We sell parts from a web catalogue to hobby pilots who build their own long range FPV quadcopters.
We need a bare airframe kit for 7 inch propellers; the customer adds motors, electronics and battery.

1. We expect to sell 600 a year. It is a mid-priced product: cost matters, and we can spend little on tooling.
2. It takes four motors of 2806.5 to 2812 size, held by M3 screws on a 16 or 19 mm circle, with a 7 mm opening under the shaft end. Each motor pulls up to 20 N.
3. The propellers are 177.8 mm across. Their discs stay at least 10 mm apart, and they touch nothing at full thrust.
4. The battery weighs up to 0.9 kg and measures up to 140 by 42 mm in plan. It is centred between the motors and held by 20 mm straps. The aircraft then flies at 1.4 kg.
5. A board stack 46 mm square and 16 mm high fits on 30.5 mm (M3) or 20 mm (M2) hole squares. Behind it goes a 37 mm square video transmitter with the same hole squares.
6. The camera is 14 or 19 mm wide, with M2 threads in its sides. The pilot sets it anywhere from level to 40 degrees up.
7. The tail carries an SMA antenna socket (1/4-36 thread) and two 3 mm receiver aerial tubes at right angles to each other.
8. A pilot can change a broken arm in the field with hex keys, leaving the boards in place. We want few kinds of spare arm.
9. Motor wires chafe. A bare spot must not short through the structure that it lies along, and the structure should not screen the aerials.
10. With its fasteners the frame weighs no more than 180 g. Without propellers it fits a case tray 290 by 250 by 45 mm.

## Design

**Where the propellers leave room**

Full thrust is 4 × 20 = 80 N. On 1.4 kg that is 57 m/s², so the 0.9 kg pack presses on the body with 51 N. The heavier case for the structure is 20 N at the end of each arm.

The discs and the pack set the plan. Lengthwise I put the motors 193 mm apart, which leaves 15.2 mm between discs. A square of 193 mm would be smaller, but a pack corner would then lie 80 mm from a motor axis, inside the 88.9 mm blade radius. At 223 mm crosswise the same corner is 94.3 mm away and clears the disc by 5.4 mm.

The other way out is to lift the pack above the blades. That takes a taller body, raises the heaviest item and uses up the 45 mm tray. I keep the body low, on 20 mm posts. The stack sets that height: its M3x30 screws stand 17.9 mm free, enough for 16 mm of boards and 1.8 mm nuts, and the 2 mm above them lets a strap pass. The price is that the top plate lies roughly in the plane of the blades. Its nearest edge, an ear round a spare M3 hole, is 3.0 mm from the front disc.

**Four loose arms**

A single X-shaped plate would be light and stiff at the middle, but one crash would scrap it and the boards would have to come off. I use four separate arms, clamped between a 3 mm floor plate and a short 3 mm clamp plate below. Each has two M3 screws in line. The rear arm's outer screw runs on into a middle post. One stack screw per arm would be in the way, so the root has an open fork round it. The arm slides out past a screw that stays put.

Left and right arms are the same piece turned over, so there are two kinds of spare, not four. Both faces are chamfered for that reason, and the brace nut is pressed in once the side is known.

For the sheet I weigh carbon-epoxy against phenolic laminate. Carbon is about seven times stiffer, but it conducts, screens aerials and costs more. Need 9 and the price point to phenolic, and I take it, knowing that stiffness is what I give up.

The arms are 6 mm thick. The front arm is weakest at its outer root screw, 117.5 mm from the motor, where 10.9 mm of width remains beside the hole: 20 × 117.5 / (10.9 × 6² / 6) = 36 MPa. The rear arm has 131.5 mm of lever and 14.1 mm of width, which gives 31 MPa. I count on about 100 MPa in bending, so one steady pull is in hand. The notch at the hole and repeated pulls aren't in these sums, and must be worked out before release.

Bending is another matter. With 8 GPa, 112 mm free and a mean width of 11.4 mm (I = 205 mm⁴), the front motor rises 20 × 112³ / (3 × 8,000 × 205) = 5.7 mm. The longer rear arm gives about 7 mm. A 5 mm sheet would bend 1.7 times as much.

At the root the moment becomes a couple. The arm bears up on the floor plate's edge and pulls on the inner screw, about 20 mm further in, with 20 × 112 / 19.5 = 115 N. The rear arm's pull is about 120 N. That is 24 MPa in an M3 screw, and the pull seats the press nut's flange. Tightening to 0.5 N m loads it far more, with about 830 N. Whether the 1.6 mm of sheet under the flange bears that without creeping is still to be worked out.

To stop the arms swinging in plan I could widen them, at a cost in weight and in area under the blades. Instead a 2 mm side bar ties front to rear on each side, and a strut runs from its middle to the body. If a motor's torque is about 0.3 N m, still to be measured, the bar carries 300 / 68 = 4.4 N. Even as a free strip 134 mm long, its 6 by 2 mm section buckles only at π² × 8,000 × 4 / 134² = 18 N. The bars add almost nothing against upward bending.

**Boards on a flat deck**

The middle posts stand 52 mm apart lengthwise, which leaves 0.5 mm at each end of a 46 mm board. The video board has 0.25 mm at each end. Twelve press nuts are sunk 1.4 mm into the floor plate, so they stand only 0.1 mm proud. Where a board screw would come down on an arm, it is countersunk from below.

Motor wires run along the arms and enter the open sides. The camera's lead is tied to a 6 mm spine in the floor plate.

**Nose and tail**

Two upright plates 19.3 mm apart take a 19 mm camera directly. A 14 mm camera sits in a printed cradle that fills the bay. One M2 screw on each side is both pivot and clamp, and reaches 2.55 mm into the camera's thread. A pin in an arc slot ends the cradle's travel at 0 and 40 degrees. The larger camera uses a second hole 4 mm higher and has no stops.

At the tail, a soft TPU holder stretches over the two posts. It carries the SMA socket and points the aerials outward in a level V below the blades.

**Making 600 sets**

All the flat pieces are routed from sheet, which needs no tooling. A 2 mm cutter does the small windows, hence the 1.2 mm inside corners. Posts, collars and pivot cups are turned from 6061. The cradle is powder-printed in PA12, because its thin webs and inward lobes would need slides in a mould. Only the tail holder takes a mould, with one slide for its sleeves; its slanted aerial bores are drilled afterwards. Screws, washers and the 18 press nuts are bought.

Assembly starts with the nuts, and with any board screws that the arms will cover. The clamp plate then hangs slack on the four stack screws, the arms slide in and the root screws follow. Next come posts, bars and struts, tail holder and camera, and the top plate last. Before tightening, the builder matches the diagonals on a flat table. To change an arm, the pilot unscrews its motor and leaves the wires soldered, takes out two root screws and the brace screw, eases the stack screws half a turn and pulls.

**What holds and what doesn't**

Besides the screws in the model that follows, the kit holds six loose ones for other boards and cameras: four M3x12 and two M2x8.

- Volume and tooling: one mould and one drilling jig. Not costed, so this need stays open until tooling and parts are priced.
- Motors: met for fit. Slots cover both circles, and 2.9 mm of sheet remains between the 7 mm opening and each slot. At 20 N the arms reach 36 MPa of about 100, with notch and fatigue still open.
- Disc spacing: met. It is 15.2 mm at rest. At full thrust the front and rear motors lean in by 4.4 and 4.9 degrees, which leaves about 12.6 mm.
- Propellers touching nothing: to be tested, and the weakest point of the design. With the blades about 25 mm above the arm, the front arm's lean moves the disc some 1.6 mm toward the top plate, so 3.0 mm becomes about 1.4 mm. Trimming the ears of the spare holes is the first cure. Carbon sheet in the same outlines is the thorough one, at the expense of need 9. Soft arms may also upset the flight controller, so no frame ships before that test.
- Battery: met for size, with 5.4 mm to the discs at rest and about 3.5 mm at full thrust. A larger pack needs a riser. A full-size pack bears on six screw heads 1.65 mm high, so it needs a pad, which isn't in the model yet.
- Boards: met on both hole squares, with the small gaps above. On the 20 mm squares the long stack screws would stand in the way of a board wider than 27 mm, so the builder puts the four loose M3x12 in their place, which end level with the deck.
- Camera: met at 14 mm. A 19 mm camera tilts through the range if its body reaches no more than 9 mm behind its screws, but the M2x10 screws would go about 5 mm into it. The two loose M2x8 are for this camera. These go about 3 mm in, still to be checked against the depth of that camera's thread.
- Antenna and aerials: met, with a 6.5 mm hole for the 6.35 mm thread and two 2.8 mm bores at 90 degrees. The grip of the TPU bores is to be tested.
- Arm change: met with hex keys and the boards in place, provided that the spare already holds its brace nut. Pressing that in makes it a left or a right arm. There are two kinds of arm to stock.
- Shorts and screening: met for all the sheet. Brace screws, nuts and posts are still metal, so wires are taped clear of them.
- Mass: about 160 g as added up, to be weighed, against 180 g.
- Tray: met for the bare frame, at 255 by 221 by 37.3 mm with the camera at its furthest reach. Motors, shafts included, may stand 34.3 mm above the arms; the tallest 2812 has to be checked against that.

design.py (build123d, millimetres) builds the pieces and their assembly, and ends with product, the parts list, where each made piece names the folder of its shop programs. Its other words: bodies: what moves as one, the first standing still; joins: how the copies of a body hold; joints: a tree, each at 0 in the pose drawn; after: joints that move first; holds_by: the pair that keeps a setting, or hand, or load; flexible: thin and springy; stops: copies that meet at the end of a range; cables: drawn only; order: each copy with the way it comes from, and how far; show: about six seconds of the product at work; comes_out: pulls right out; part_of: the larger machine; in_place: wound, tied or threaded where it sits; carries: the load of its use; yearly: how many are made in a year; spec: the ratings, loads, sizes and flows of such a product; tools: tool points with their payload.

FILE: design.py
"""Braced 7 inch long range FPV quadcopter frame. The nose points to -y."""
import math

from build123d import *


LAMINATE = "phenolic laminate"
arm_t = 6
floor_t = 3
clamp_t = 3
top_t = 2
brace_t = 2
cheek_t = 2.5
lip_t = 1.5
arm_chamfer = 0.5
plate_chamfer = 0.3
lead_in = 0.3  # where a screw enters a hole
corner_r = 1.2  # inside corners, for a 2 mm cutter

# Holes and hardware
m3_hole = 3.2
m2_hole = 2.2
nut_seat, nut_shank, nut_d, nut_h = 4.2, 1.5, 5.56, 1.5  # M3 broaching nut; its 4.68 knurl cuts its own way into the seat, and is drawn plain
nut_pocket, nut_sink = 5.8, 1.4  # the floor plate's nuts are sunk, so that the deck is flat under the boards
m3_sink, m2_sink = 6.8, 4.4  # for countersunk board screws, ISO 10642 M3 and ISO 7046 M2
button_h = 1.65
washer_t = 0.5
ear_r = 3.5

# Posts
post_h = 20
post_d = 5  # thick enough to be tapped M3
nose_post_d = 6
post_thread = 8  # M3, at both ends
thread_d, post_core = 3, 2.5
edge_break = 0.3
post_break, post_mouth = 0.1, 3.3  # these leave a 5 mm post a seat of 9.5 mm2
sleeve_d, sleeve_bore, sleeve_h = 7, 4.7, 10  # the tail holder's sleeves, stretched over the tail posts

# Levels: the frame stands on the screw heads under its clamp plate
z_clamp = button_h
z_arm = z_clamp + clamp_t
z_floor = z_arm + arm_t
z_deck = z_floor + floor_t
z_top = z_deck + post_h

# Plan, right half
motor_x, motor_y = 111.5, 96.5
front_angle, rear_angle = -35, 44
stack_y = -22.5  # centre of the board stack
board_large, board_small = 30.5, 20  # standard board patterns, M3 and M2
nose_x, nose_y = 12.7, -105  # a 19 mm camera swings between the posts
tail_x, tail_y = 12, 47
mid_post_x, mid_post_reach = 18.5, 26  # spread so that a speed controller of 46 x 46 lies between the posts
bar_x, bar_y, bar_pitch = 84, -5, 67
nose_post = (nose_x, nose_y)
front_post = (mid_post_x, stack_y - mid_post_reach)
rear_post = (mid_post_x, stack_y + mid_post_reach)
tail_post = (tail_x, tail_y)
video_y = (rear_post[1] + post_d / 2 + tail_y - sleeve_d / 2) / 2  # a video board of 37 x 37 lies between the posts and the sleeves
front_stack, rear_stack = [(board_large / 2, stack_y + s * board_large / 2) for s in (-1, 1)]
small_holes = [(board_small / 2, y + s * board_small / 2) for y in (stack_y, video_y) for s in (-1, 1)]
front_video, rear_video = [(board_large / 2, video_y + s * board_large / 2) for s in (-1, 1)]
front_bolt, middle_bolt, rear_bolt = [(bar_x, bar_y + s * bar_pitch) for s in (-1, 0, 1)]
front_root, front_outer, rear_root = (4.5, -20.5), (16, -28), (4.5, -5.5)  # two screws in line hold each arm; the rear arm's outer one ends in the rear post
strut_root = (17.5, -15.5)
deck_nuts = (front_root, front_outer, rear_root, strut_root, front_stack, rear_stack)
butt_y, butt_w, butt_gap = -13.5, 5.5, 0.1  # where the four roots meet

# Arms
motor_circles = (16, 19)  # standard 16 x 16 and 19 x 19 motor bases, across opposite holes
motor_relief = 7
lobe, lobe_r = 6.7, 3.6
tip_reach, tip_r = 19, 3
neck_at, neck_w, neck_r = -16, 10, 6
pad_waist, pad_waist_r = 18.6, 6
shank_end = 20  # x at which the shank runs under the floor plate
front_root_w, rear_root_w = 12, 14
front_swell, rear_swell = 7.5, 9  # the roots widen by what the outer screw's hole takes away
fork_w, fork_reach, prong_r = 3.4, 2.5, 1  # open round the stack screw, which guides the arm in and stays when the arm is changed
eye_r, eye_blend = 4.4, 3  # round the brace bolts; a broaching nut needs 4.4 to the edge
tip_window = [(9.5, 0, 1.5), (10.8, -1.7, 1.5), (15.2, 0, 1.3), (10.8, 1.7, 1.5)]

# Braces
bar_w, strut_w = 6, 5
strut_length = math.dist(strut_root, middle_bolt)
strut_angle = math.degrees(math.atan2(middle_bolt[1] - strut_root[1], middle_bolt[0] - strut_root[0]))
collar_d, collar_top, collar_h, collar_rim = 6.6, 5, 1.5, 0.5

# Top plate. Rims are lists of turns (x, y, radius) along the right half, from nose to tail; a negative radius is hollow
nose_ear_r, mount_ear_r = 3.1, 3.3  # a 19 mm camera tilts up between the nose ears
top_waist, top_tail_waist = 14, 11.3
nose_cut_y, nose_cut_r, tail_cut_r = -92, 11.8, 8.4
front_mount, rear_mount, centre_mount = (16.5, -91), (19, -70), (0, -74)  # spare M3 holes
nubs, nub_r, nub_blend = ((-30, 1), (-19, 0.6), (-9, 0.4)), 1.5, 2  # along the waist: y, and how far each stands out
nub_turns = [turn for y, proud in nubs for turn in (
    (top_waist + nub_blend, y - 3, -nub_blend), (top_waist + proud - nub_r, y, nub_r), (top_waist + nub_blend, y + 3, -nub_blend))]
top_rim = [
    (0, nose_cut_y, -nose_cut_r), (*nose_post, nose_ear_r), (*front_mount, mount_ear_r), (19, -79, -4), (*rear_mount, ear_r),
    (top_waist + 3, -62.5, -3), (top_waist + 2.5, front_post[1] - 6, -2.5), (*front_post, ear_r), (top_waist + 4, front_post[1] + 8.5, -4),
    *nub_turns, (top_waist + 2.5, rear_post[1] - 7, -2.5), (*rear_post, ear_r),
    (top_tail_waist + 7, 14.5, -7), (top_tail_waist + 4, 34.5, -4), (tail_x, 42, ear_r), (*tail_post, ear_r), (0, tail_y, -tail_cut_r)]
vent_first, vent_pitch, vent_inner, vent_h, vent_angle = 25, 14, 2.7, 6.2, 40
vent_widths = (5.2, 5.2, 6, 7, 7, 7)
small_vents = [[(6, -58.5), (10.2, -55.5), (10.2, -51), (6, -54)], [(6, -66.5), (10.2, -64.5), (10.2, -58), (6, -61)]]
lead_window, lead_window_y = (6.4, 5.4), -64
egg_window = [(7, -74, 2.3), (8.3, -75.7, 2)]

# Floor plate, and the plates under it
floor_rim = [
    (0, -106.5, 2.5), (6.4, nose_y, -2.2), (*nose_post, 3.2), (17.5, -99.5, -3), (19.5, -57, -5), (*front_post, ear_r), (23.3, -41, -3.5),
    (*strut_root, eye_r), (23.3, -4, -3.5), (*rear_post, ear_r), (*front_video, 5),
    (16, 18, -3), (16, 32.5, -3), (*rear_video, 3.2), (*tail_post, ear_r), (0, tail_y + 14, -13)]
nose_diamond = [(0, -107), (5.6, -97.5), (0, -85), (-5.6, -97.5)]
spine_w = 6
side_windows = [[(0.8, -80), (8.7, -80), (8.7, -90), (6, -93)], [(spine_w / 2, -55), (9, -55), (9, -70), (7.3, -77.5), (spine_w / 2, -77.5)]]
cross_window = [(-9, -49), (9, -49), (9, -45.5), (0, -43), (-9, -45.5)]
video_window = [(0, 10), (7, 19), (7, 30), (0, 40), (-7, 30), (-7, 19)]
tie_slot_ys, tie_slot_length, tie_hole, floor_hole = (-34, -39), 5.5, (7, -36), (0, -26)
clamp_rim = [(0, -52.5, -17), (*front_stack, ear_r), (*front_outer, 4.5), (*strut_root, -4.5), (*rear_stack, ear_r),  # the strut and its screw pass its waist
             (*rear_post, ear_r), (*front_video, ear_r), (0, 20, -14)]
lip_rim = [(0, -14, -11), (tail_x, 0, ear_r), (7, 9.5, 3)]  # about the tail posts

# Camera bay
bay_w = 19.3  # standard bay for 19 mm micro cameras, and for 14 mm nano cameras in a cradle
pivot_y, pivot_h = -98, 9.5
micro_pivot_h = 13.5  # second hole: a 19 mm camera with up to 9 of body behind its screws tilts clear of the floor plate
tilt, tilt_max = 20, 40  # degrees up, as set and at most
stop_radius, stop_d, stop_play, stop_length = 6.5, 3.2, 0.4, 2
cheek_front, cheek_land, cheek_shoulder, cheek_back = -101.7, -88, -73, -70
cheek_relief = 0.5  # under the top plate at the nose posts
tab_ys, tab_length, tab_depth = (-96, -77), 4, 2.7
tab_press = 0.05  # the floor plate's slots are cut this much under the sheet as measured
tab_slot_length = tab_length + 1.8  # the round ends stop the tab's corners
top_tab_y, top_tab_h, top_tab_play, top_pocket_depth = -81, 0.8, 0.1, 1  # a third tab keys into the top plate's underside
cheek_window = [(-86.5, 4.5), (-73.5, 4.5), (-76, 15.5), (-86.5, 15.5)]
cheek_x = (bay_w + cheek_t) / 2
cup_d, cup_h, cup_bore, cup_depth = 5.6, 4.8, 4.1, 2.5

# Camera and cradle, about the pivot
camera_w, camera_r, camera_front, camera_back = 14, 3, -3.5, 4.5  # standard 14 mm nano camera, with an M2 thread in each side; it is a little wider than the shield
camera_thread_d, camera_thread = 2, 3.2
lens_d, lens_front, bezel_d, bezel_h, glass_d = 10, -10.5, 7.6, 0.4, 5.4  # head of an M8 lens, flush with the shield
print_play = 0.2
shield_d, shield_top, shield_top_w = 12.8, 6.7, 9.6
brow_front, brow_back, brow_low, brow_high = -5.3, -1, 5.8, 8.4
grip_w, grip_front, grip_back, grip_h = 5.2, -7, -3, 9  # tab on the brow, by which a finger sets the tilt
boss_d, web_t, cradle_hole = 6, 1.3, 2.4
lead_d, plug_size, plug_at = 1.2, (5, 5, 3.2), (-11.5, -64)
tie_y, tie_w, tie_t, tie_head = -68, 2.5, 1, (3.6, 4.7, 5)

# Tail holder, about the middle between the tail posts
draft = 1
holder_w, holder_front, holder_back, holder_h = 19.4, 7, 15, 23.5  # no higher than the top plate's screws: the battery lies over it
wing_tip, wing_waist, wing_back, wing_h = 15.6, 14, 10.5, 23
ledge_size, ledge_at = (3.6, 0.8, 0.5), (11.8, 21.2)  # across the face of each wing
foot_w, foot_h, foot_corner = 32, 6.5, 6
channel_w, channel_depth, channel_h, bead_h, bead_t = 5.4, 2.5, 22, 1, 0.6
sma_hole, sma_flats, sma_wall, sma_h = 6.5, 8.3, 2.2, 10  # standard SMA bulkhead socket: 1/4-36 thread, 8 across flats
peg_w, peg_t = 3, 1.6
lug_hollow_size, lug_hollow_y, lug_hollow_depth = (4.4, 3), 5.2, 8.5  # from below, behind each post
hollows = [(15, 4, 18, 3.5), (11, 3, 3, 4)]  # in the back, for even walls: width, height, level and depth
aerial_d, aerial_depth, aerial_x, aerial_h, aerial_angle = 2.8, 11, 5.5, 3.2, 45


def both(*points):
    """Points of the right half, each with its twin on the left."""
    return [(side * x, y) for x, y in points for side in (-1, 1)]


def mirrored(turns):
    """The turns of a whole outline, from those of its right half."""
    return turns + [(-x, y, r) for x, y, r in reversed(turns) if x]


def outline(turns):
    """A face bounded by arcs (x, y, radius) and their tangents, anticlockwise; hollow arcs have a negative radius."""
    runs = []
    for (x0, y0, r0), (x1, y1, r1) in zip(turns, turns[1:] + turns[:1]):
        heading = math.atan2(y1 - y0, x1 - x0) - math.asin((r1 - r0) / math.hypot(x1 - x0, y1 - y0))
        out = Vector(math.sin(heading), -math.cos(heading))
        runs.append((Vector(x0, y0) + out * r0, Vector(x1, y1) + out * r1))
    edges = []
    for (start, end), (following, _) in zip(runs, runs[1:] + runs[:1]):
        edges += [Edge.make_line(start, end), Edge.make_tangent_arc(end, end - start, following)]
    return Face(Wire(edges))


def window(corners, radius=corner_r):
    """A polygon with rounded corners."""
    face = Face(Wire.make_polygon(corners))
    face = face.fillet_2d(radius, face.vertices())
    return face if face.normal_at().Z > 0 else -face


def window_pair(corners, radius=corner_r):
    return [window([(side * x, y) for x, y in corners], radius) for side in (-1, 1)]


def holes(points, diameter):
    """Discs to take out of a sketch."""
    return [Face(Wire.make_circle(diameter / 2, Plane(origin=point))) for point in points]


def routed(sketch, thickness, ease=plate_chamfer, both_faces=False, entry=None):
    """A plate from its sketch, with its rim chamfered and a lead-in at each screw hole.
    entry: the one face (0 under, -1 on top) that takes lead-ins, where posts seat on the other. Seats of press nuts stay square."""
    levels = (0, -1) if both_faces else (-1,)
    with BuildPart() as plate:
        extrude(sketch, thickness, dir=(0, 0, 1))
        for level in levels:
            if ease:
                chamfer(plate.faces().sort_by(Axis.Z)[level].outer_wire().edges(), ease)
            if entry in (None, level):
                mouths = [wire.edge() for wire in plate.faces().sort_by(Axis.Z)[level].inner_wires() if len(wire.edges()) == 1]
                chamfer([mouth for mouth in mouths if mouth.radius < m3_hole / 2 + lead_in], lead_in)
    return plate.part


class ArmAxes:
    """An arm's own axes: the origin on the motor's axis, x outward along the shank."""

    def __init__(self, y, angle):
        self.y, self.angle = y, angle
        self.plane = Plane((motor_x, y, 0), x_dir=Vector(1, 0).rotate(Axis.Z, angle), z_dir=(0, 0, 1))
        self.shank = (shank_end - motor_x) / math.cos(math.radians(angle))

    def __call__(self, point):
        local = self.plane.to_local_coords(Vector(*point))
        return local.X, local.Y

    def fork(self, screw):
        """The turns of a fork round that screw, open toward the root."""
        x, y = self(screw)
        return [(x, y, -fork_w / 2), (x - fork_reach, y - fork_w / 2 - prong_r, prong_r), (x, y, fork_w / 2 + 2 * prong_r)]

    def places(self):
        """The right arm, and the same piece turned over for the left."""
        return [Location((motor_x, self.y, z_arm), (0, 0, self.angle)),
                Location((-motor_x, self.y, z_floor), (0, 0, -self.angle)) * Rot(0, 180, 0)]


front, rear = ArmAxes(-motor_y, front_angle), ArmAxes(motor_y, rear_angle)
butt_x = butt_gap / 2 + 1  # centres of the R1 corners at the butt faces
butt_front, butt_rear = butt_y - butt_x, butt_y + butt_x


def arm_sketch(axes, root, bolt, screws):
    """Shank, spear-shaped motor pad and brace lug; root: the turns under the floor plate."""
    flank = [(neck_at, -neck_w / 2 - neck_r, -neck_r), (-lobe, -lobe, lobe_r), (0, -pad_waist / 2 - pad_waist_r, -pad_waist_r), (lobe, -lobe, lobe_r)]
    pad = flank + [(tip_reach - tip_r, 0, tip_r)] + [(x, -y, r) for x, y, r in reversed(flank)]
    with BuildSketch() as sketch:
        add(outline(pad + root))
        with Locations(axes(bolt)):
            Circle(eye_r)
        fillet(sketch.vertices().sort_by_distance((*axes(bolt), 0))[:2], eye_blend)
        Circle(motor_relief / 2, mode=Mode.SUBTRACT)
        with PolarLocations(sum(motor_circles) / 4, 4, start_angle=45):
            SlotCenterToCenter((motor_circles[1] - motor_circles[0]) / 2, m3_hole, mode=Mode.SUBTRACT)
        add(outline(tip_window), mode=Mode.SUBTRACT)
        add(holes([axes(bolt)], nut_seat), mode=Mode.SUBTRACT)
        add(holes(map(axes, screws), m3_hole), mode=Mode.SUBTRACT)
    return sketch.sketch


def make_front_arm():
    root = [(front.shank + 4, front_root_w / 2 + 6, -6), (*front(front_outer), front_swell), (*front((butt_w, butt_front)), 1), (*front((butt_x, butt_front)), 1),
            (*front((butt_x, -24)), 1), *front.fork(front_stack), (front.shank + 7, -front_root_w / 2 - 3, -3)]
    return routed(arm_sketch(front, root, front_bolt, [front_root, front_outer]), arm_t, arm_chamfer, both_faces=True)


def make_rear_arm():
    root = [(rear.shank + 6, rear_root_w / 2 + 6, -6), (rear(rear_post)[0], 0, rear_swell), (*rear((butt_x, 0)), 1), (*rear((butt_x, butt_rear)), 1),
            (*rear((butt_w, butt_rear)), 1), *rear.fork(rear_stack), (rear.shank, -rear_root_w / 2 - 3, -3)]
    return routed(arm_sketch(rear, root, rear_bolt, [rear_root, rear_post]), arm_t, arm_chamfer, both_faces=True)


def make_floor_plate():
    with BuildSketch() as sketch:
        add(outline(mirrored(floor_rim)))
        add([window(nose_diamond), window(cross_window, 1.4), window(video_window, 2)], mode=Mode.SUBTRACT)
        for corners in side_windows:
            add(window_pair(corners), mode=Mode.SUBTRACT)
        with Locations(*[(0, y) for y in tie_slot_ys]):
            SlotOverall(tie_slot_length, 2 * corner_r, mode=Mode.SUBTRACT)
        with Locations(*both(*[(cheek_x, y) for y in tab_ys])):
            SlotOverall(tab_slot_length, cheek_t - tab_press, rotation=90, mode=Mode.SUBTRACT)
        add(holes([floor_hole, *both(*deck_nuts)], nut_seat), mode=Mode.SUBTRACT)
        add(holes(both(nose_post, front_post, rear_post, tail_post, front_video, rear_video), m3_hole), mode=Mode.SUBTRACT)
        add(holes(both(tie_hole, *small_holes), m2_hole), mode=Mode.SUBTRACT)
    blank = routed(sketch.sketch, floor_t, both_faces=True, entry=0)
    with BuildPart() as plate:
        add(blank)
        with Locations(*upright(floor_t, *deck_nuts)):
            CounterSinkHole(nut_pocket / 2, nut_pocket / 2 + lead_in, nut_sink, 90)
        with Locations(*inverted(0, front_video)):  # these board screws lie flush, so that none passes through an arm
            CounterSinkHole(m3_hole / 2, m3_sink / 2, floor_t, 90)
        with Locations(*inverted(0, *small_holes)):
            CounterSinkHole(m2_hole / 2, m2_sink / 2, floor_t, 90)
    return plate.part


def make_clamp_plate():
    with BuildSketch() as sketch:
        add(outline(mirrored(clamp_rim)))
        add(holes(both(front_root, front_outer, rear_root, rear_post, front_stack, rear_stack), m3_hole), mode=Mode.SUBTRACT)
    return routed(sketch.sketch, clamp_t)


def make_top_plate():
    with BuildSketch() as sketch:
        add(outline(mirrored(top_rim)))
        for row, width in enumerate(vent_widths):
            y, rise = vent_first - row * vent_pitch - vent_h / 2, width * math.tan(math.radians(vent_angle))
            corners = [(vent_inner, y), (vent_inner + width, y + rise), (vent_inner + width, y + rise + vent_h), (vent_inner, y + vent_h)]
            add(window_pair(corners), mode=Mode.SUBTRACT)
        for corners in small_vents:
            add(window_pair(corners), mode=Mode.SUBTRACT)
        with Locations((0, lead_window_y)):
            RectangleRounded(*lead_window, corner_r, mode=Mode.SUBTRACT)
        for side in (-1, 1):
            add(outline([(side * x, y, r) for x, y, r in egg_window]), mode=Mode.SUBTRACT)
        add(holes([centre_mount, *both(nose_post, front_post, rear_post, tail_post, front_mount, rear_mount)], m3_hole), mode=Mode.SUBTRACT)
    blank = routed(sketch.sketch, top_t, both_faces=True, entry=-1)  # the battery straps run round both its edges
    with BuildPart() as plate:
        add(blank)
        with BuildSketch(), Locations(*both((cheek_x, top_tab_y))):  # pockets for the camera plates' tabs
            SlotOverall(tab_slot_length, cheek_t + top_tab_play, rotation=90)
        extrude(amount=top_pocket_depth, mode=Mode.SUBTRACT)
    return plate.part


def make_lip_plate():  # skid under the tail
    with BuildSketch() as sketch:
        add(outline(mirrored(lip_rim)))
        add(holes(both((tail_x, 0)), m3_hole), mode=Mode.SUBTRACT)
    return routed(sketch.sketch, lip_t)


def strip(width, eyes):
    """A strip along x that widens to an eye (x, radius, hole) at each hole."""
    first, last = eyes[0][0], eyes[-1][0]
    with BuildSketch() as sketch:
        with Locations(((first + last) / 2, 0)):
            Rectangle(last - first, width)
        for x, radius, _ in eyes:
            with Locations((x, 0)):
                Circle(radius)
        fillet([v for v in sketch.vertices() if abs(abs(v.Y) - width / 2) < 0.01], eye_blend)
        for x, _, hole in eyes:
            add(holes([(x, 0)], hole), mode=Mode.SUBTRACT)
    return sketch.sketch


def make_side_bar():
    return routed(strip(bar_w, [(x, eye_r, m3_hole) for x in (-bar_pitch, 0, bar_pitch)]), brace_t)


def make_cross_strut():
    return routed(strip(strut_w, [(0, ear_r, m3_hole), (strut_length, eye_r, nut_seat)]), brace_t, both_faces=True)


def make_camera_plate():
    """Drawn flat: x runs along the frame, y up from the floor plate."""
    end_play = math.degrees(stop_play / stop_radius)
    with BuildSketch() as sketch:
        add(window([(cheek_front, 0), (cheek_back, 0), (cheek_back, 5), (cheek_shoulder, post_h), (cheek_land, post_h),
                    (cheek_front, post_h - cheek_relief)], 1))
        for at, height in [*[((y, 0), tab_depth) for y in tab_ys], ((top_tab_y, post_h), top_tab_h)]:
            with Locations(at):
                RectangleRounded(tab_length, 2 * height, 0.6)  # the round corners lead it into its slot
                with GridLocations(tab_length + 2 * corner_r, 0, 2, 1):
                    Circle(corner_r, mode=Mode.SUBTRACT)
        add(holes([(pivot_y, micro_pivot_h)], m2_hole), mode=Mode.SUBTRACT)
        with Locations((pivot_y, pivot_h)):
            Circle(m2_hole / 2, mode=Mode.SUBTRACT)
            SlotArc(Edge.make_circle(stop_radius, start_angle=end_play - tilt_max, end_angle=-end_play), stop_d + 2 * stop_play, mode=Mode.SUBTRACT)
        add(window(cheek_window, 1.4), mode=Mode.SUBTRACT)
    return routed(sketch.sketch, cheek_t, ease=0)


def turned(profile):
    """A round piece from its half section (radius, height)."""
    with BuildPart() as piece:
        with BuildSketch(Plane.XZ):
            Polygon(*profile, align=None)
        revolve(axis=Axis.Z)
    return piece.part


def make_post(diameter=post_d):
    with BuildPart() as post:
        Cylinder(diameter / 2, post_h, align=(Align.CENTER, Align.CENTER, Align.MIN))
        chamfer(post.edges().filter_by(GeomType.CIRCLE), post_break)
        Hole(post_core / 2)
        with Locations(Plane.XY.offset(post_h), -Plane.XY):
            CounterSinkHole(thread_d / 2, post_mouth / 2, post_thread, 90)
    return post.part


def make_nose_post():
    return make_post(nose_post_d)


def make_cone_collar():
    return turned([(m3_hole / 2, 0), (collar_d / 2, 0), (collar_d / 2, collar_rim), (collar_top / 2, collar_h),
                   (m3_hole / 2 + edge_break, collar_h), (m3_hole / 2, collar_h - edge_break)])


def make_pivot_cup():
    with BuildPart() as cup:
        Cylinder(cup_d / 2, cup_h, align=(Align.CENTER, Align.CENTER, Align.MIN))
        chamfer(cup.edges().filter_by(GeomType.CIRCLE), edge_break)
        with Locations((0, 0, cup_h)):
            CounterBoreHole(m2_hole / 2, cup_bore / 2, cup_depth)
    return cup.part


def across(y):
    """The upright plane at y; its normal points to the nose."""
    return Plane.XZ.offset(-y)


def make_camera_cradle():
    """Widens the camera to the bay and shields its lens. The pivot screws pass through its lobes into the camera's own threads."""
    with BuildPart() as cradle:
        with BuildSketch(across(camera_front)):  # shield round the lens; the camera's face seats on its back
            add(outline([(0, 0, shield_d / 2), (shield_top_w / 2 - 0.6, shield_top - 0.6, 0.6), (0.6 - shield_top_w / 2, shield_top - 0.6, 0.6)]))
        extrude(amount=camera_front - lens_front)
        chamfer(cradle.faces().sort_by(Axis.Y)[0].edges(), lead_in)
        with BuildSketch(Plane.YZ):  # brow
            add(window([(brow_front, brow_low), (brow_back, brow_low), (brow_back, brow_high), (brow_front, brow_high)], 0.5))
        extrude(amount=bay_w / 2, both=True)
        with BuildSketch(Plane.YZ):  # finger tab
            add(window([(grip_front, brow_low), (grip_back, brow_low), (grip_back, grip_h), (grip_front, grip_h)], 0.5))
        extrude(amount=grip_w / 2, both=True)
        with BuildSketch(across(camera_back)):  # room for the camera under the brow
            RectangleRounded(camera_w + 2 * print_play, camera_w + 2 * print_play, 1)
        extrude(amount=camera_back - camera_front, mode=Mode.SUBTRACT)
        for side in (-1, 1):
            face = Plane.YZ.offset(side * bay_w / 2)
            with BuildSketch(face):  # solid lobe from the pivot to the stop pin; it lies on the camera's side
                add(outline([(0, 0, boss_d / 2), (stop_radius, 0, stop_d / 2 + 0.8)]))
            extrude(amount=-side * (bay_w - camera_w) / 2)
            chamfer(cradle.faces().filter_by(Plane.YZ).sort_by_distance((side * camera_w / 2, 0, 0))[0].edges(), lead_in)
            with BuildSketch(face):  # springy web up to the brow
                add(outline([(0, 0, boss_d / 2 - 0.5), ((brow_front + brow_back) / 2, brow_low + 0.8, 1.6)]))
            extrude(amount=-side * web_t)
            with Locations(Plane((side * bay_w / 2, stop_radius, 0), z_dir=(side, 0, 0))):
                Cylinder(stop_d / 2, stop_length, align=(Align.CENTER, Align.CENTER, Align.MIN))
        chamfer([face.outer_wire().edge() for face in cradle.faces().filter_by(Plane.YZ) if abs(face.center().X) > bay_w / 2 + 1], lead_in)
        with Locations(Plane((0, camera_front, 0), z_dir=(0, 1, 0))):
            CounterSinkHole(lens_d / 2 + print_play, lens_d / 2 + print_play + lead_in, camera_front - lens_front, 90)
        with Locations(*[Plane((side * bay_w / 2, 0, 0), z_dir=(side, 0, 0)) for side in (-1, 1)]):
            CounterSinkHole(cradle_hole / 2, cradle_hole / 2 + lead_in, bay_w / 2, 90)
    return cradle.part


def holder_recesses():
    """What is hollow in the tail holder's front: the socket's seat, and the channel for a lead, which runs over a bead to the top."""
    with BuildPart() as recesses:
        with BuildSketch(across(holder_front)), Locations((0, sma_h)):  # keeps the socket from turning
            RegularPolygon(sma_flats / 2, 6, major_radius=False)
        extrude(amount=holder_front + sma_wall - holder_back, taper=draft)
        for low, high, depth in ((sma_h, channel_h - bead_h, channel_depth), (sma_h, holder_h + 1, channel_depth - bead_t),
                                 (channel_h, holder_h + 1, holder_back - holder_front)):
            with BuildSketch(across(holder_front)), Locations((0, low)):
                Rectangle(channel_w, high - low, align=(Align.CENTER, Align.MIN))
            extrude(amount=-depth, taper=draft)
    return recesses.part


def aerial_mouths():
    """Where each aerial bore leaves the holder's foot; the normals point along the tubes."""
    reach = (foot_w / 2 - foot_corner - aerial_x + holder_back - holder_front) * math.cos(math.radians(aerial_angle))
    ways = [(side, Vector(0, 1, 0).rotate(Axis.Z, -side * aerial_angle)) for side in (-1, 1)]
    return [Plane(Vector(side * aerial_x, holder_front, aerial_h) + way * reach, x_dir=(0, 0, 1), z_dir=way) for side, way in ways]


def holder_moulding():
    parting, recesses = across(holder_front), holder_recesses()
    with BuildPart() as holder:
        with BuildSketch():  # sleeves
            for x, y in both((tail_x, 0)):
                add(outline([(x, y, sleeve_d / 2), (x, holder_front, sleeve_d / 2 + 0.2)]))
        extrude(amount=sleeve_h + 1)
        split(bisect_by=parting)
        split(bisect_by=Plane.XY.offset(sleeve_h).rotated((draft, 0, 0)), keep=Keep.BOTTOM)
        with BuildSketch(parting) as block:  # block and foot
            Rectangle(holder_w, holder_h, align=(Align.CENTER, Align.MIN))
            fillet(block.vertices().group_by(Axis.Y)[-1], 0.8)
            Rectangle(foot_w, foot_h, align=(Align.CENTER, Align.MIN))
        extrude(amount=holder_front - holder_back, taper=draft)
        with BuildSketch(parting):  # wings behind the posts and the top plate's ears
            right = [(foot_w / 2, 0), (foot_w / 2, sleeve_h + 0.5), (wing_waist, sleeve_h + 2.5), (wing_waist, wing_h - 5.5),
                     (wing_tip, wing_h - 3.5), (wing_tip, wing_h - 2), (wing_tip - 2.5, wing_h)]
            Polygon(*right, *[(-x, z) for x, z in reversed(right)], align=None)
        extrude(amount=holder_front - wing_back, taper=draft)
        with BuildSketch(parting), Locations(*both(ledge_at)):
            Rectangle(*ledge_size[:2])
        extrude(amount=ledge_size[2], taper=draft)
        add(recesses, mode=Mode.SUBTRACT)
        with BuildSketch(across(holder_back)), Locations((0, channel_h)):  # peg that the lead is hitched round
            Rectangle(peg_w, holder_h - channel_h, align=(Align.CENTER, Align.MIN))
        extrude(amount=peg_t, taper=draft)
        for width, height, level, depth in hollows:
            with BuildSketch(across(holder_back)), Locations((0, level)):
                RectangleRounded(width, height, 1)
            extrude(amount=depth, taper=draft, mode=Mode.SUBTRACT)
        with Locations(Plane((0, holder_back, sma_h), z_dir=(0, 1, 0))):
            Hole(sma_hole / 2, sma_wall)
        with Locations(*inverted(0, (tail_x, 0))):
            CounterSinkHole(sleeve_bore / 2, sleeve_bore / 2 + 0.4, sleeve_h + 1, 90)
        with BuildSketch(), Locations(*both((tail_x, lug_hollow_y))):
            RectangleRounded(*lug_hollow_size, 0.8)
        extrude(amount=lug_hollow_depth, taper=draft, mode=Mode.SUBTRACT)
        for mouth in aerial_mouths():  # corners cut square to the tubes
            split(bisect_by=mouth, keep=Keep.BOTTOM)
    return holder.part


def make_tail_holder():
    moulding = holder_moulding()
    with BuildPart() as holder:
        add(moulding)
        with Locations(*aerial_mouths()):  # the receiver's aerials enter their tubes from the front
            CounterSinkHole(aerial_d / 2, aerial_d / 2 + lead_in, aerial_depth, 90)
    return holder.part


# Bought pieces

def make_camera():
    with BuildPart() as camera:
        with BuildSketch(across(camera_back)):
            RectangleRounded(camera_w, camera_w, camera_r)
        extrude(amount=camera_back - camera_front)
        with BuildSketch():  # lens barrel, with its glass sunk behind the bezel
            with BuildLine():
                crown, seat, shoulder = (0, lens_front + 0.3), (glass_d / 2, lens_front + 0.8), lens_front + bezel_h
                Polyline(crown, (0, camera_front), (lens_d / 2, camera_front), (lens_d / 2, shoulder), (bezel_d / 2, shoulder), (bezel_d / 2 - 0.3, lens_front),
                         (glass_d / 2 + 0.3, lens_front), seat)
                TangentArc(crown, seat, tangent=(1, 0))
            make_face()
        revolve(axis=Axis.Y)
        with Locations(*[Plane((side * camera_w / 2, 0, 0), z_dir=(side, 0, 0)) for side in (-1, 1)]):
            Hole(camera_thread_d / 2, camera_thread)
    return camera.part


def make_camera_plug():
    with BuildPart() as plug:
        Box(*plug_size, align=(Align.CENTER, Align.CENTER, Align.MIN))
        with Locations((0, plug_size[1] / 2, plug_size[2])), GridLocations(plug_size[0], 0, 2, 1):  # keys
            Box(1.2, 6, 2, mode=Mode.SUBTRACT)
    return plug.part


def make_cable_tie():
    """Closed round the floor plate's spine and the camera's lead, with its tail cut off."""
    half, crest = spine_w / 2, floor_t + lead_d / 2
    with BuildPart() as tie:
        with BuildSketch(Plane.XZ):
            add(outline([(-half, 0, tie_t), (half, 0, tie_t), (half, floor_t, tie_t), (0, crest, lead_d / 2 + tie_t), (-half, floor_t, tie_t)]))
        extrude(amount=tie_w / 2, both=True)
        with Locations((half, 0, floor_t / 2)):
            Box(*tie_head, align=(Align.MIN, Align.CENTER, Align.CENTER))
        with BuildSketch(Plane.XZ):
            Polygon((-half, 0), (half, 0), (half, floor_t), (0.3, floor_t + lead_d), (-0.3, floor_t + lead_d), (-half, floor_t), align=None)
        extrude(amount=tie_w, both=True, mode=Mode.SUBTRACT)
    return tie.part


def make_screw(d, length, head_d, head_h, key, button):
    with BuildPart() as screw:
        with BuildSketch(Plane.XZ):
            with BuildLine():
                shank = [(0, head_h), (0, -length), (0.38 * d, -length), (d / 2, 0.12 * d - length), (d / 2, 0), (head_d / 2, 0)]
                if button:
                    Polyline((0.65 * key, head_h), *shank, (head_d / 2, 0.25))
                    RadiusArc((head_d / 2, 0.25), (0.65 * key, head_h), -head_d / 2)
                else:
                    Polyline(*shank, (head_d / 2, 0.9 * head_h), (head_d / 2 - 0.1 * head_h, head_h), close=True)
            make_face()
        revolve(axis=Axis.Z)
        with BuildSketch(Plane.XY.offset(head_h)):
            RegularPolygon(key / 2, 6, major_radius=False)
        extrude(amount=-0.6 * head_h, mode=Mode.SUBTRACT)
    return screw.part


def make_button_screw(length):
    return make_screw(3, length, 5.7, button_h, 2, button=True)


def make_low_screw(length):
    return make_screw(3, length, 5.5, 2, 2, button=False)


def make_press_nut():
    pilot = [(nut_seat / 2 - lead_in, -nut_shank), (nut_seat / 2, lead_in - nut_shank)]
    return turned([(thread_d / 2, -nut_shank), *pilot, (nut_seat / 2, 0), (nut_d / 2, 0), (nut_d / 2, nut_h), (thread_d / 2, nut_h)])


def make_washer():
    return turned([(m3_hole / 2, 0), (3.5, 0), (3.5, washer_t), (m3_hole / 2, washer_t)])


def upright(z, *points):
    return [Location((x, y, z)) for x, y in both(*points)]


def inverted(z, *points):
    return [Location((x, y, z), (180, 0, 0)) for x, y in both(*points)]


pivot = (0, pivot_y, z_deck + pivot_h)
head = Location(pivot, (-tilt, 0, 0))


def on_pivot(x):
    return [head * Location((side * x, 0, 0), (0, side * 90, 0)) for side in (-1, 1)]


def copies(name, first, last=None):
    return [f"{name}-{n}" for n in (range(first, last + 1) if last else range(1, first + 1))]


def put(names, way, travel=30):
    return {"put": names, "from": list(way), "travel": travel}


def carbon(folder):
    return {"folder": folder, "material": LAMINATE, "finish": "#38393a plastic"}


def aluminium(folder, finish):
    return {"folder": folder, "material": "aluminium 6061-T6", "finish": finish}


def low_screw(length):
    return {"bought": f"low head socket screw DIN 7984 M3x{length}", "material": "stainless steel 304", "finish": BRIGHT,
            "threads": [{"male": True, "d": 3, "pitch": 0.5, "from": [0, 0, 0], "to": [0, 0, -length]}]}


UP, DOWN, LEFT, RIGHT = (0, 0, 1), (0, 0, -1), (-1, 0, 0), (1, 0, 0)
BLACK, BRIGHT = "blackened steel", "stainless steel"
arm_ways = {f"{name} arm-{n}": Vector(side, 0, 0).rotate(Axis.Z, side * angle)
            for name, angle in (("Front", front_angle), ("Rear", rear_angle)) for n, side in ((2, -1), (1, 1))}
nut_hosts = ["Floor plate-1"] * 2 * len(deck_nuts) + [*arm_ways, *copies("Cross strut", 2)]
nut_pairs = list(zip(copies("Press nut", len(nut_hosts)), nut_hosts))
battery_kg, flying_kg, thrust = 0.9, 1.4, 20  # the largest advised six-cell pack, the aircraft with it, and newtons of one 2807 motor flat out
slackened = {"left clamp": 180, "right clamp": 180}
lead_start = (head * Location((0, camera_back, 0))).position
lead_way = Vector(0, 1, 0).rotate(Axis.X, -tilt)

if __name__ == "__main__":
    front_arm, rear_arm, bar, strut, cheek = make_front_arm(), make_rear_arm(), make_side_bar(), make_cross_strut(), make_camera_plate()
    post, thick_post, collar, cup = make_post(), make_nose_post(), make_cone_collar(), make_pivot_cup()
    nut, washer = make_press_nut(), make_washer()
    button = {length: make_button_screw(length) for length in (5, 6, 8, 10, 12, 16, 30)}
    bar_screw, strut_screw, pivot_screw = make_low_screw(12), make_low_screw(6), make_screw(2, 10, 3.8, 2, 1.5, button=False)
    z_strut, z_washer = z_floor - brace_t, z_floor + brace_t
    strut_places = [Location((side * strut_root[0], strut_root[1], z_strut), (0, 0, 90 + side * (strut_angle - 90))) for side in (-1, 1)]
    cheek_places = [Plane((side * cheek_x - cheek_t / 2, 0, z_deck), x_dir=(0, 1, 0), z_dir=(1, 0, 0)).location for side in (-1, 1)]
    assembly = Compound(children=[
        Location((0, 0, z_floor)) * make_floor_plate(),  # Floor plate-1
        Location((0, 0, z_arm), (0, 180, 0)) * make_clamp_plate(),  # Clamp plate-1
        Location((0, 0, z_top)) * make_top_plate(),  # Top plate-1
        Location((0, tail_y, z_floor), (0, 180, 0)) * make_lip_plate(),  # Lip plate-1
        *[place * front_arm for place in front.places()],  # Front arm
        *[place * rear_arm for place in rear.places()],  # Rear arm
        *[place * Rot(0, 0, 90) * bar for place in upright(z_floor, middle_bolt)],  # Side bar
        *[place * strut for place in strut_places],  # Cross strut
        *[place * cheek for place in cheek_places],  # Camera plate
        *[place * thick_post for place in upright(z_deck, nose_post)],  # Nose post
        *[place * post for place in upright(z_deck, front_post, rear_post)],  # Middle post
        *[place * post for place in upright(z_deck, tail_post)],  # Tail post
        Location((0, tail_y, z_deck)) * make_tail_holder(),  # Tail holder-1
        head * make_camera_cradle(),  # Camera cradle-1
        head * make_camera(),  # Camera-1
        Location((*plug_at, z_deck), (0, 0, 180)) * make_camera_plug(),  # Camera plug-1
        Location((0, tie_y, z_floor)) * make_cable_tie(),  # Cable tie-1
        *[place * cup for place in on_pivot(bay_w / 2 + cheek_t)],  # Pivot cup
        *[place * pivot_screw for place in on_pivot(bay_w / 2 + cheek_t + cup_h - cup_depth)],  # Pivot screw
        *[place * nut for place in upright(z_deck - nut_sink, *deck_nuts)],  # Press nut
        *[place * nut for place in inverted(z_arm, front_bolt, rear_bolt) + inverted(z_strut, middle_bolt)],  # Press nut
        *[place * button[12] for place in inverted(z_clamp, front_root, front_outer, rear_root)],  # Root screw
        *[place * button[30] for place in inverted(z_clamp, front_stack, rear_stack)],  # Stack screw
        *[place * button[16] for place in inverted(z_clamp, rear_post)],  # Long post screw
        *[place * button[8] for place in inverted(z_floor, nose_post, front_post)],  # Post screw
        *[place * button[10] for place in inverted(z_floor - lip_t, tail_post)],  # Tail screw
        *[place * button[6] for place in upright(z_top + top_t, front_post, rear_post)],  # Bright top screw
        *[place * button[6] for place in upright(z_top + top_t, nose_post, tail_post)],  # Black top screw
        *[place * washer for place in upright(z_washer, front_bolt, rear_bolt, middle_bolt)],  # Washer
        *[place * button[5] for place in inverted(z_strut, strut_root)],  # Strut root screw
        *[place * collar for place in upright(z_washer + washer_t, front_bolt, rear_bolt)],  # Cone collar
        *[place * bar_screw for place in upright(z_washer + washer_t + collar_h, front_bolt, rear_bolt)],  # Bar screw
        *[place * strut_screw for place in upright(z_washer + washer_t, middle_bolt)],  # Strut screw
    ])

product = {
    "name": "DF-V1 7 inch long range FPV quadcopter frame",
    "yearly": 600,
    "part_of": "FPV quadcopter",
    "pieces": {
        "Floor plate": carbon("floor_plate"),
        "Clamp plate": carbon("clamp_plate"),
        "Top plate": carbon("top_plate"),
        "Lip plate": carbon("lip_plate"),
        "Front arm": carbon("front_arm"),
        "Rear arm": carbon("rear_arm"),
        "Side bar": carbon("side_bar"),
        "Cross strut": carbon("cross_strut"),
        "Camera plate": carbon("camera_plate"),
        "Nose post": aluminium("nose_post", "#23262d anodised aluminium"),
        "Middle post": aluminium("post", "aluminium"),
        "Tail post": aluminium("post", "#23262d anodised aluminium"),
        "Cone collar": aluminium("cone_collar", "aluminium"),
        "Pivot cup": aluminium("pivot_cup", "#23262d anodised aluminium"),
        "Tail holder": {"folder": "tail_holder", "material": "TPU", "finish": "#222326 plastic"},
        "Camera cradle": {"folder": "camera_cradle", "material": "PA12", "finish": "#222326 plastic"},
        "Camera": {"bought": "FPV nano camera 14 x 14, M8 lens, brass M2 side threads, 5 V 0.6 W, with lead", "finish": "black plastic", "material": "ABS", "grams": 3.2,
                   "threads": [{"male": False, "d": camera_thread_d, "pitch": 0.4, "from": [side * camera_w / 2, 0, 0], "to": [side * (camera_w / 2 - camera_thread), 0, 0]}
                               for side in (-1, 1)]},
        "Camera plug": {"bought": "3-pin plug, 1.25 mm pitch, keyed", "finish": "black plastic", "material": "PA6", "grams": 0.1},
        "Cable tie": {"bought": "cable tie 2.5 x 100, nylon, 80 N", "material": "pa66", "finish": "black plastic", "grams": 0.3, "flexible": True},
        "Pivot screw": {"bought": "ISO4762 M2x10", "finish": BLACK},
        "Press nut": {"bought": "knurled broaching nut M3 for laminates, KF2-M3", "material": "steel C45", "finish": BLACK,
                      "threads": [{"male": False, "d": 3, "pitch": 0.5, "from": [0, 0, nut_h], "to": [0, 0, -nut_shank]}]},
        "Root screw": {"bought": "ISO7380 M3x12", "finish": BLACK},  # ends level with the deck, as the strut's screw does
        "Stack screw": {"bought": "ISO7380 M3x30", "finish": BLACK},
        "Long post screw": {"bought": "ISO7380 M3x16", "finish": BLACK},
        "Post screw": {"bought": "ISO7380 M3x8", "finish": BLACK},
        "Strut root screw": {"bought": "ISO7380 M3x5", "finish": BLACK},
        "Tail screw": {"bought": "ISO7380 M3x10", "finish": BLACK},
        "Bright top screw": {"bought": "ISO7380 M3x6", "finish": BRIGHT},
        "Black top screw": {"bought": "ISO7380 M3x6", "finish": BLACK},
        "Washer": {"bought": "ISO7089 M3", "finish": BLACK},
        "Bar screw": low_screw(12),
        "Strut screw": low_screw(6),
    },
    "bodies": {
        "frame": ["Floor plate-1"],
        "camera": ["Camera cradle-1", "Camera-1", *copies("Pivot cup", 2)],
        "left screw": ["Pivot screw-1"],
        "right screw": ["Pivot screw-2"],
    },
    # M3 screws take medium threadlocker and 0.5 N m, the pivot screws 0.1 N m, dry; the joins list neither
    "joins": [
        *[[nut, host, "press"] for nut, host in nut_pairs],
        *[[cheek, "Floor plate-1", "press"] for cheek in copies("Camera plate", 2)],
        *[["Tail holder-1", post, "press"] for post in copies("Tail post", 2)],
        ["Cable tie-1", "Floor plate-1", "tie"],
    ],
    # The four rotor axes are bolt patterns on the pads: the frame is sold without motors
    "joints": [
        {"name": "camera tilt", "type": "hinge", "on": "frame", "moves": "camera", "at": list(pivot), "axis": list(LEFT),
         "range": [-tilt, tilt_max - tilt], "after": slackened, "holds_by": ["Camera cradle-1", "Camera plate-1"]},
        *[{"name": f"{side} clamp", "type": "screw", "on": "camera", "moves": f"{side} screw", "at": list(pivot), "axis": list(way),
           "pitch": 0.4, "range": [0, 3600], "comes_out": True} for side, way in (("left", LEFT), ("right", RIGHT))],
    ],
    "stops": [{"joint": "camera tilt", "at": angle, "between": ["Camera cradle-1", "Camera plate-1"]} for angle in (-tilt, tilt_max - tilt)],
    # Supply: none in the kit. The camera's lead takes 5 V, 0.12 A and ground from the buyer's flight controller, and brings video back.
    "cables": [{"d": lead_d, "finish": "black rubber", "through": [
        ["camera", list(lead_start), list(lead_way)],
        ["frame", [3, -81, z_deck + 3], [0, 1, 0]],
        ["frame", [0, tie_y, z_deck + lead_d / 2], [0, 1, 0]],
        ["frame", [4, -58, z_deck + 1], [0, 1, 0]],
        ["frame", [-3.5, -52, z_deck + 1], [-1, 0, 0]],
        ["frame", [plug_at[0], plug_at[1] + plug_size[1] / 2, z_deck + plug_size[2] / 2], [0, -1, 0]]]}],
    "order": [
        {"put": ["Floor plate-1"]},
        put(copies("Press nut", 12), UP),
        *[{"group": host, "steps": [{"put": [host]}, put([nut], DOWN)]} for nut, host in nut_pairs[12:]],
        put(["Clamp plate-1"], DOWN),
        put(copies("Stack screw", 4), DOWN, 40),  # half a turn slack: the clamp plate hangs on them
        *[put(["@" + arm], way, 45) for arm, way in arm_ways.items()],  # each slides in between the plates until its fork and its butt faces seat
        put(copies("Root screw", 6), DOWN),  # tightened crosswise with the stack screws
        put(copies("Middle post", 4), UP),
        put(copies("Long post screw", 2), DOWN),
        put(copies("Nose post", 2), UP),
        put(copies("Post screw", 4), DOWN),
        put(copies("Tail post", 2), UP),
        put(["Lip plate-1"], DOWN),
        put(copies("Tail screw", 2), DOWN),
        put(copies("Side bar", 2), UP),
        put(copies("Washer", 6), UP),
        put(copies("Cone collar", 4), UP),
        put(copies("Bar screw", 4), UP),
        *[step for n in (1, 2) for step in (  # both screws of a strut are started before either is tightened
            put([f"@Cross strut-{n}"], DOWN), put([f"Strut root screw-{n}"], DOWN), put([f"Strut screw-{n}"], UP))],
        put(["Tail holder-1"], UP),
        {"group": "camera head", "steps": [
            {"put": ["Camera cradle-1"]},
            put(["Camera-1"], lead_way),
            *[put([f"{name}-{n}"], way) for n, way in ((1, LEFT), (2, RIGHT)) for name in ("Camera plate", "Pivot cup", "Pivot screw")]]},
        put(["@camera head"], UP, 40),
        put(["Camera plug-1"], UP),
        {"put": ["Cable tie-1"], "in_place": "tied"},
        put(["Top plate-1"], UP),
        put(copies("Bright top screw", 4) + copies("Black top screw", 4), UP),
    ],
    "show": [
        {"move": slackened, "seconds": 0.8},
        {"move": {"camera tilt": -tilt}, "seconds": 1.2},
        {"move": {"camera tilt": tilt_max - tilt}, "seconds": 2},
        {"move": {"camera tilt": 0}, "seconds": 1.2},
        {"move": {"left clamp": 0, "right clamp": 0}, "seconds": 0.8},
    ],
    # The pack lies midway between the motors. Up to 142 x 43 (twelve 21700 cells, on edge) it clears the propeller discs by 4.6 mm in plan;
    # a longer or wider one needs an 8 mm riser under it, to lie above the blades
    "tools": [{"on": "Top plate-1", "at": [0, 0, z_top + top_t], "payload_kg": battery_kg}],
    "carries": [{"on": ["Top plate-1"], "newtons": round(4 * thrust * battery_kg / flying_kg)}],  # the battery, at full thrust
    "spec": {
        "grams": 160,
        "mates": [*[[arm, f"PCD {circle}"] for arm in ("Front arm-1", "Rear arm-1") for circle in motor_circles],
                  *[["Floor plate-1", f"holes {pattern}"] for pattern in (board_large, board_small)]],
        "loads": [{"on": arm, "newtons": thrust, "way": list(UP), "at": [motor_x, y, z_floor]} for arm, y in (("Front arm-1", -motor_y), ("Rear arm-1", motor_y))],
    },
}
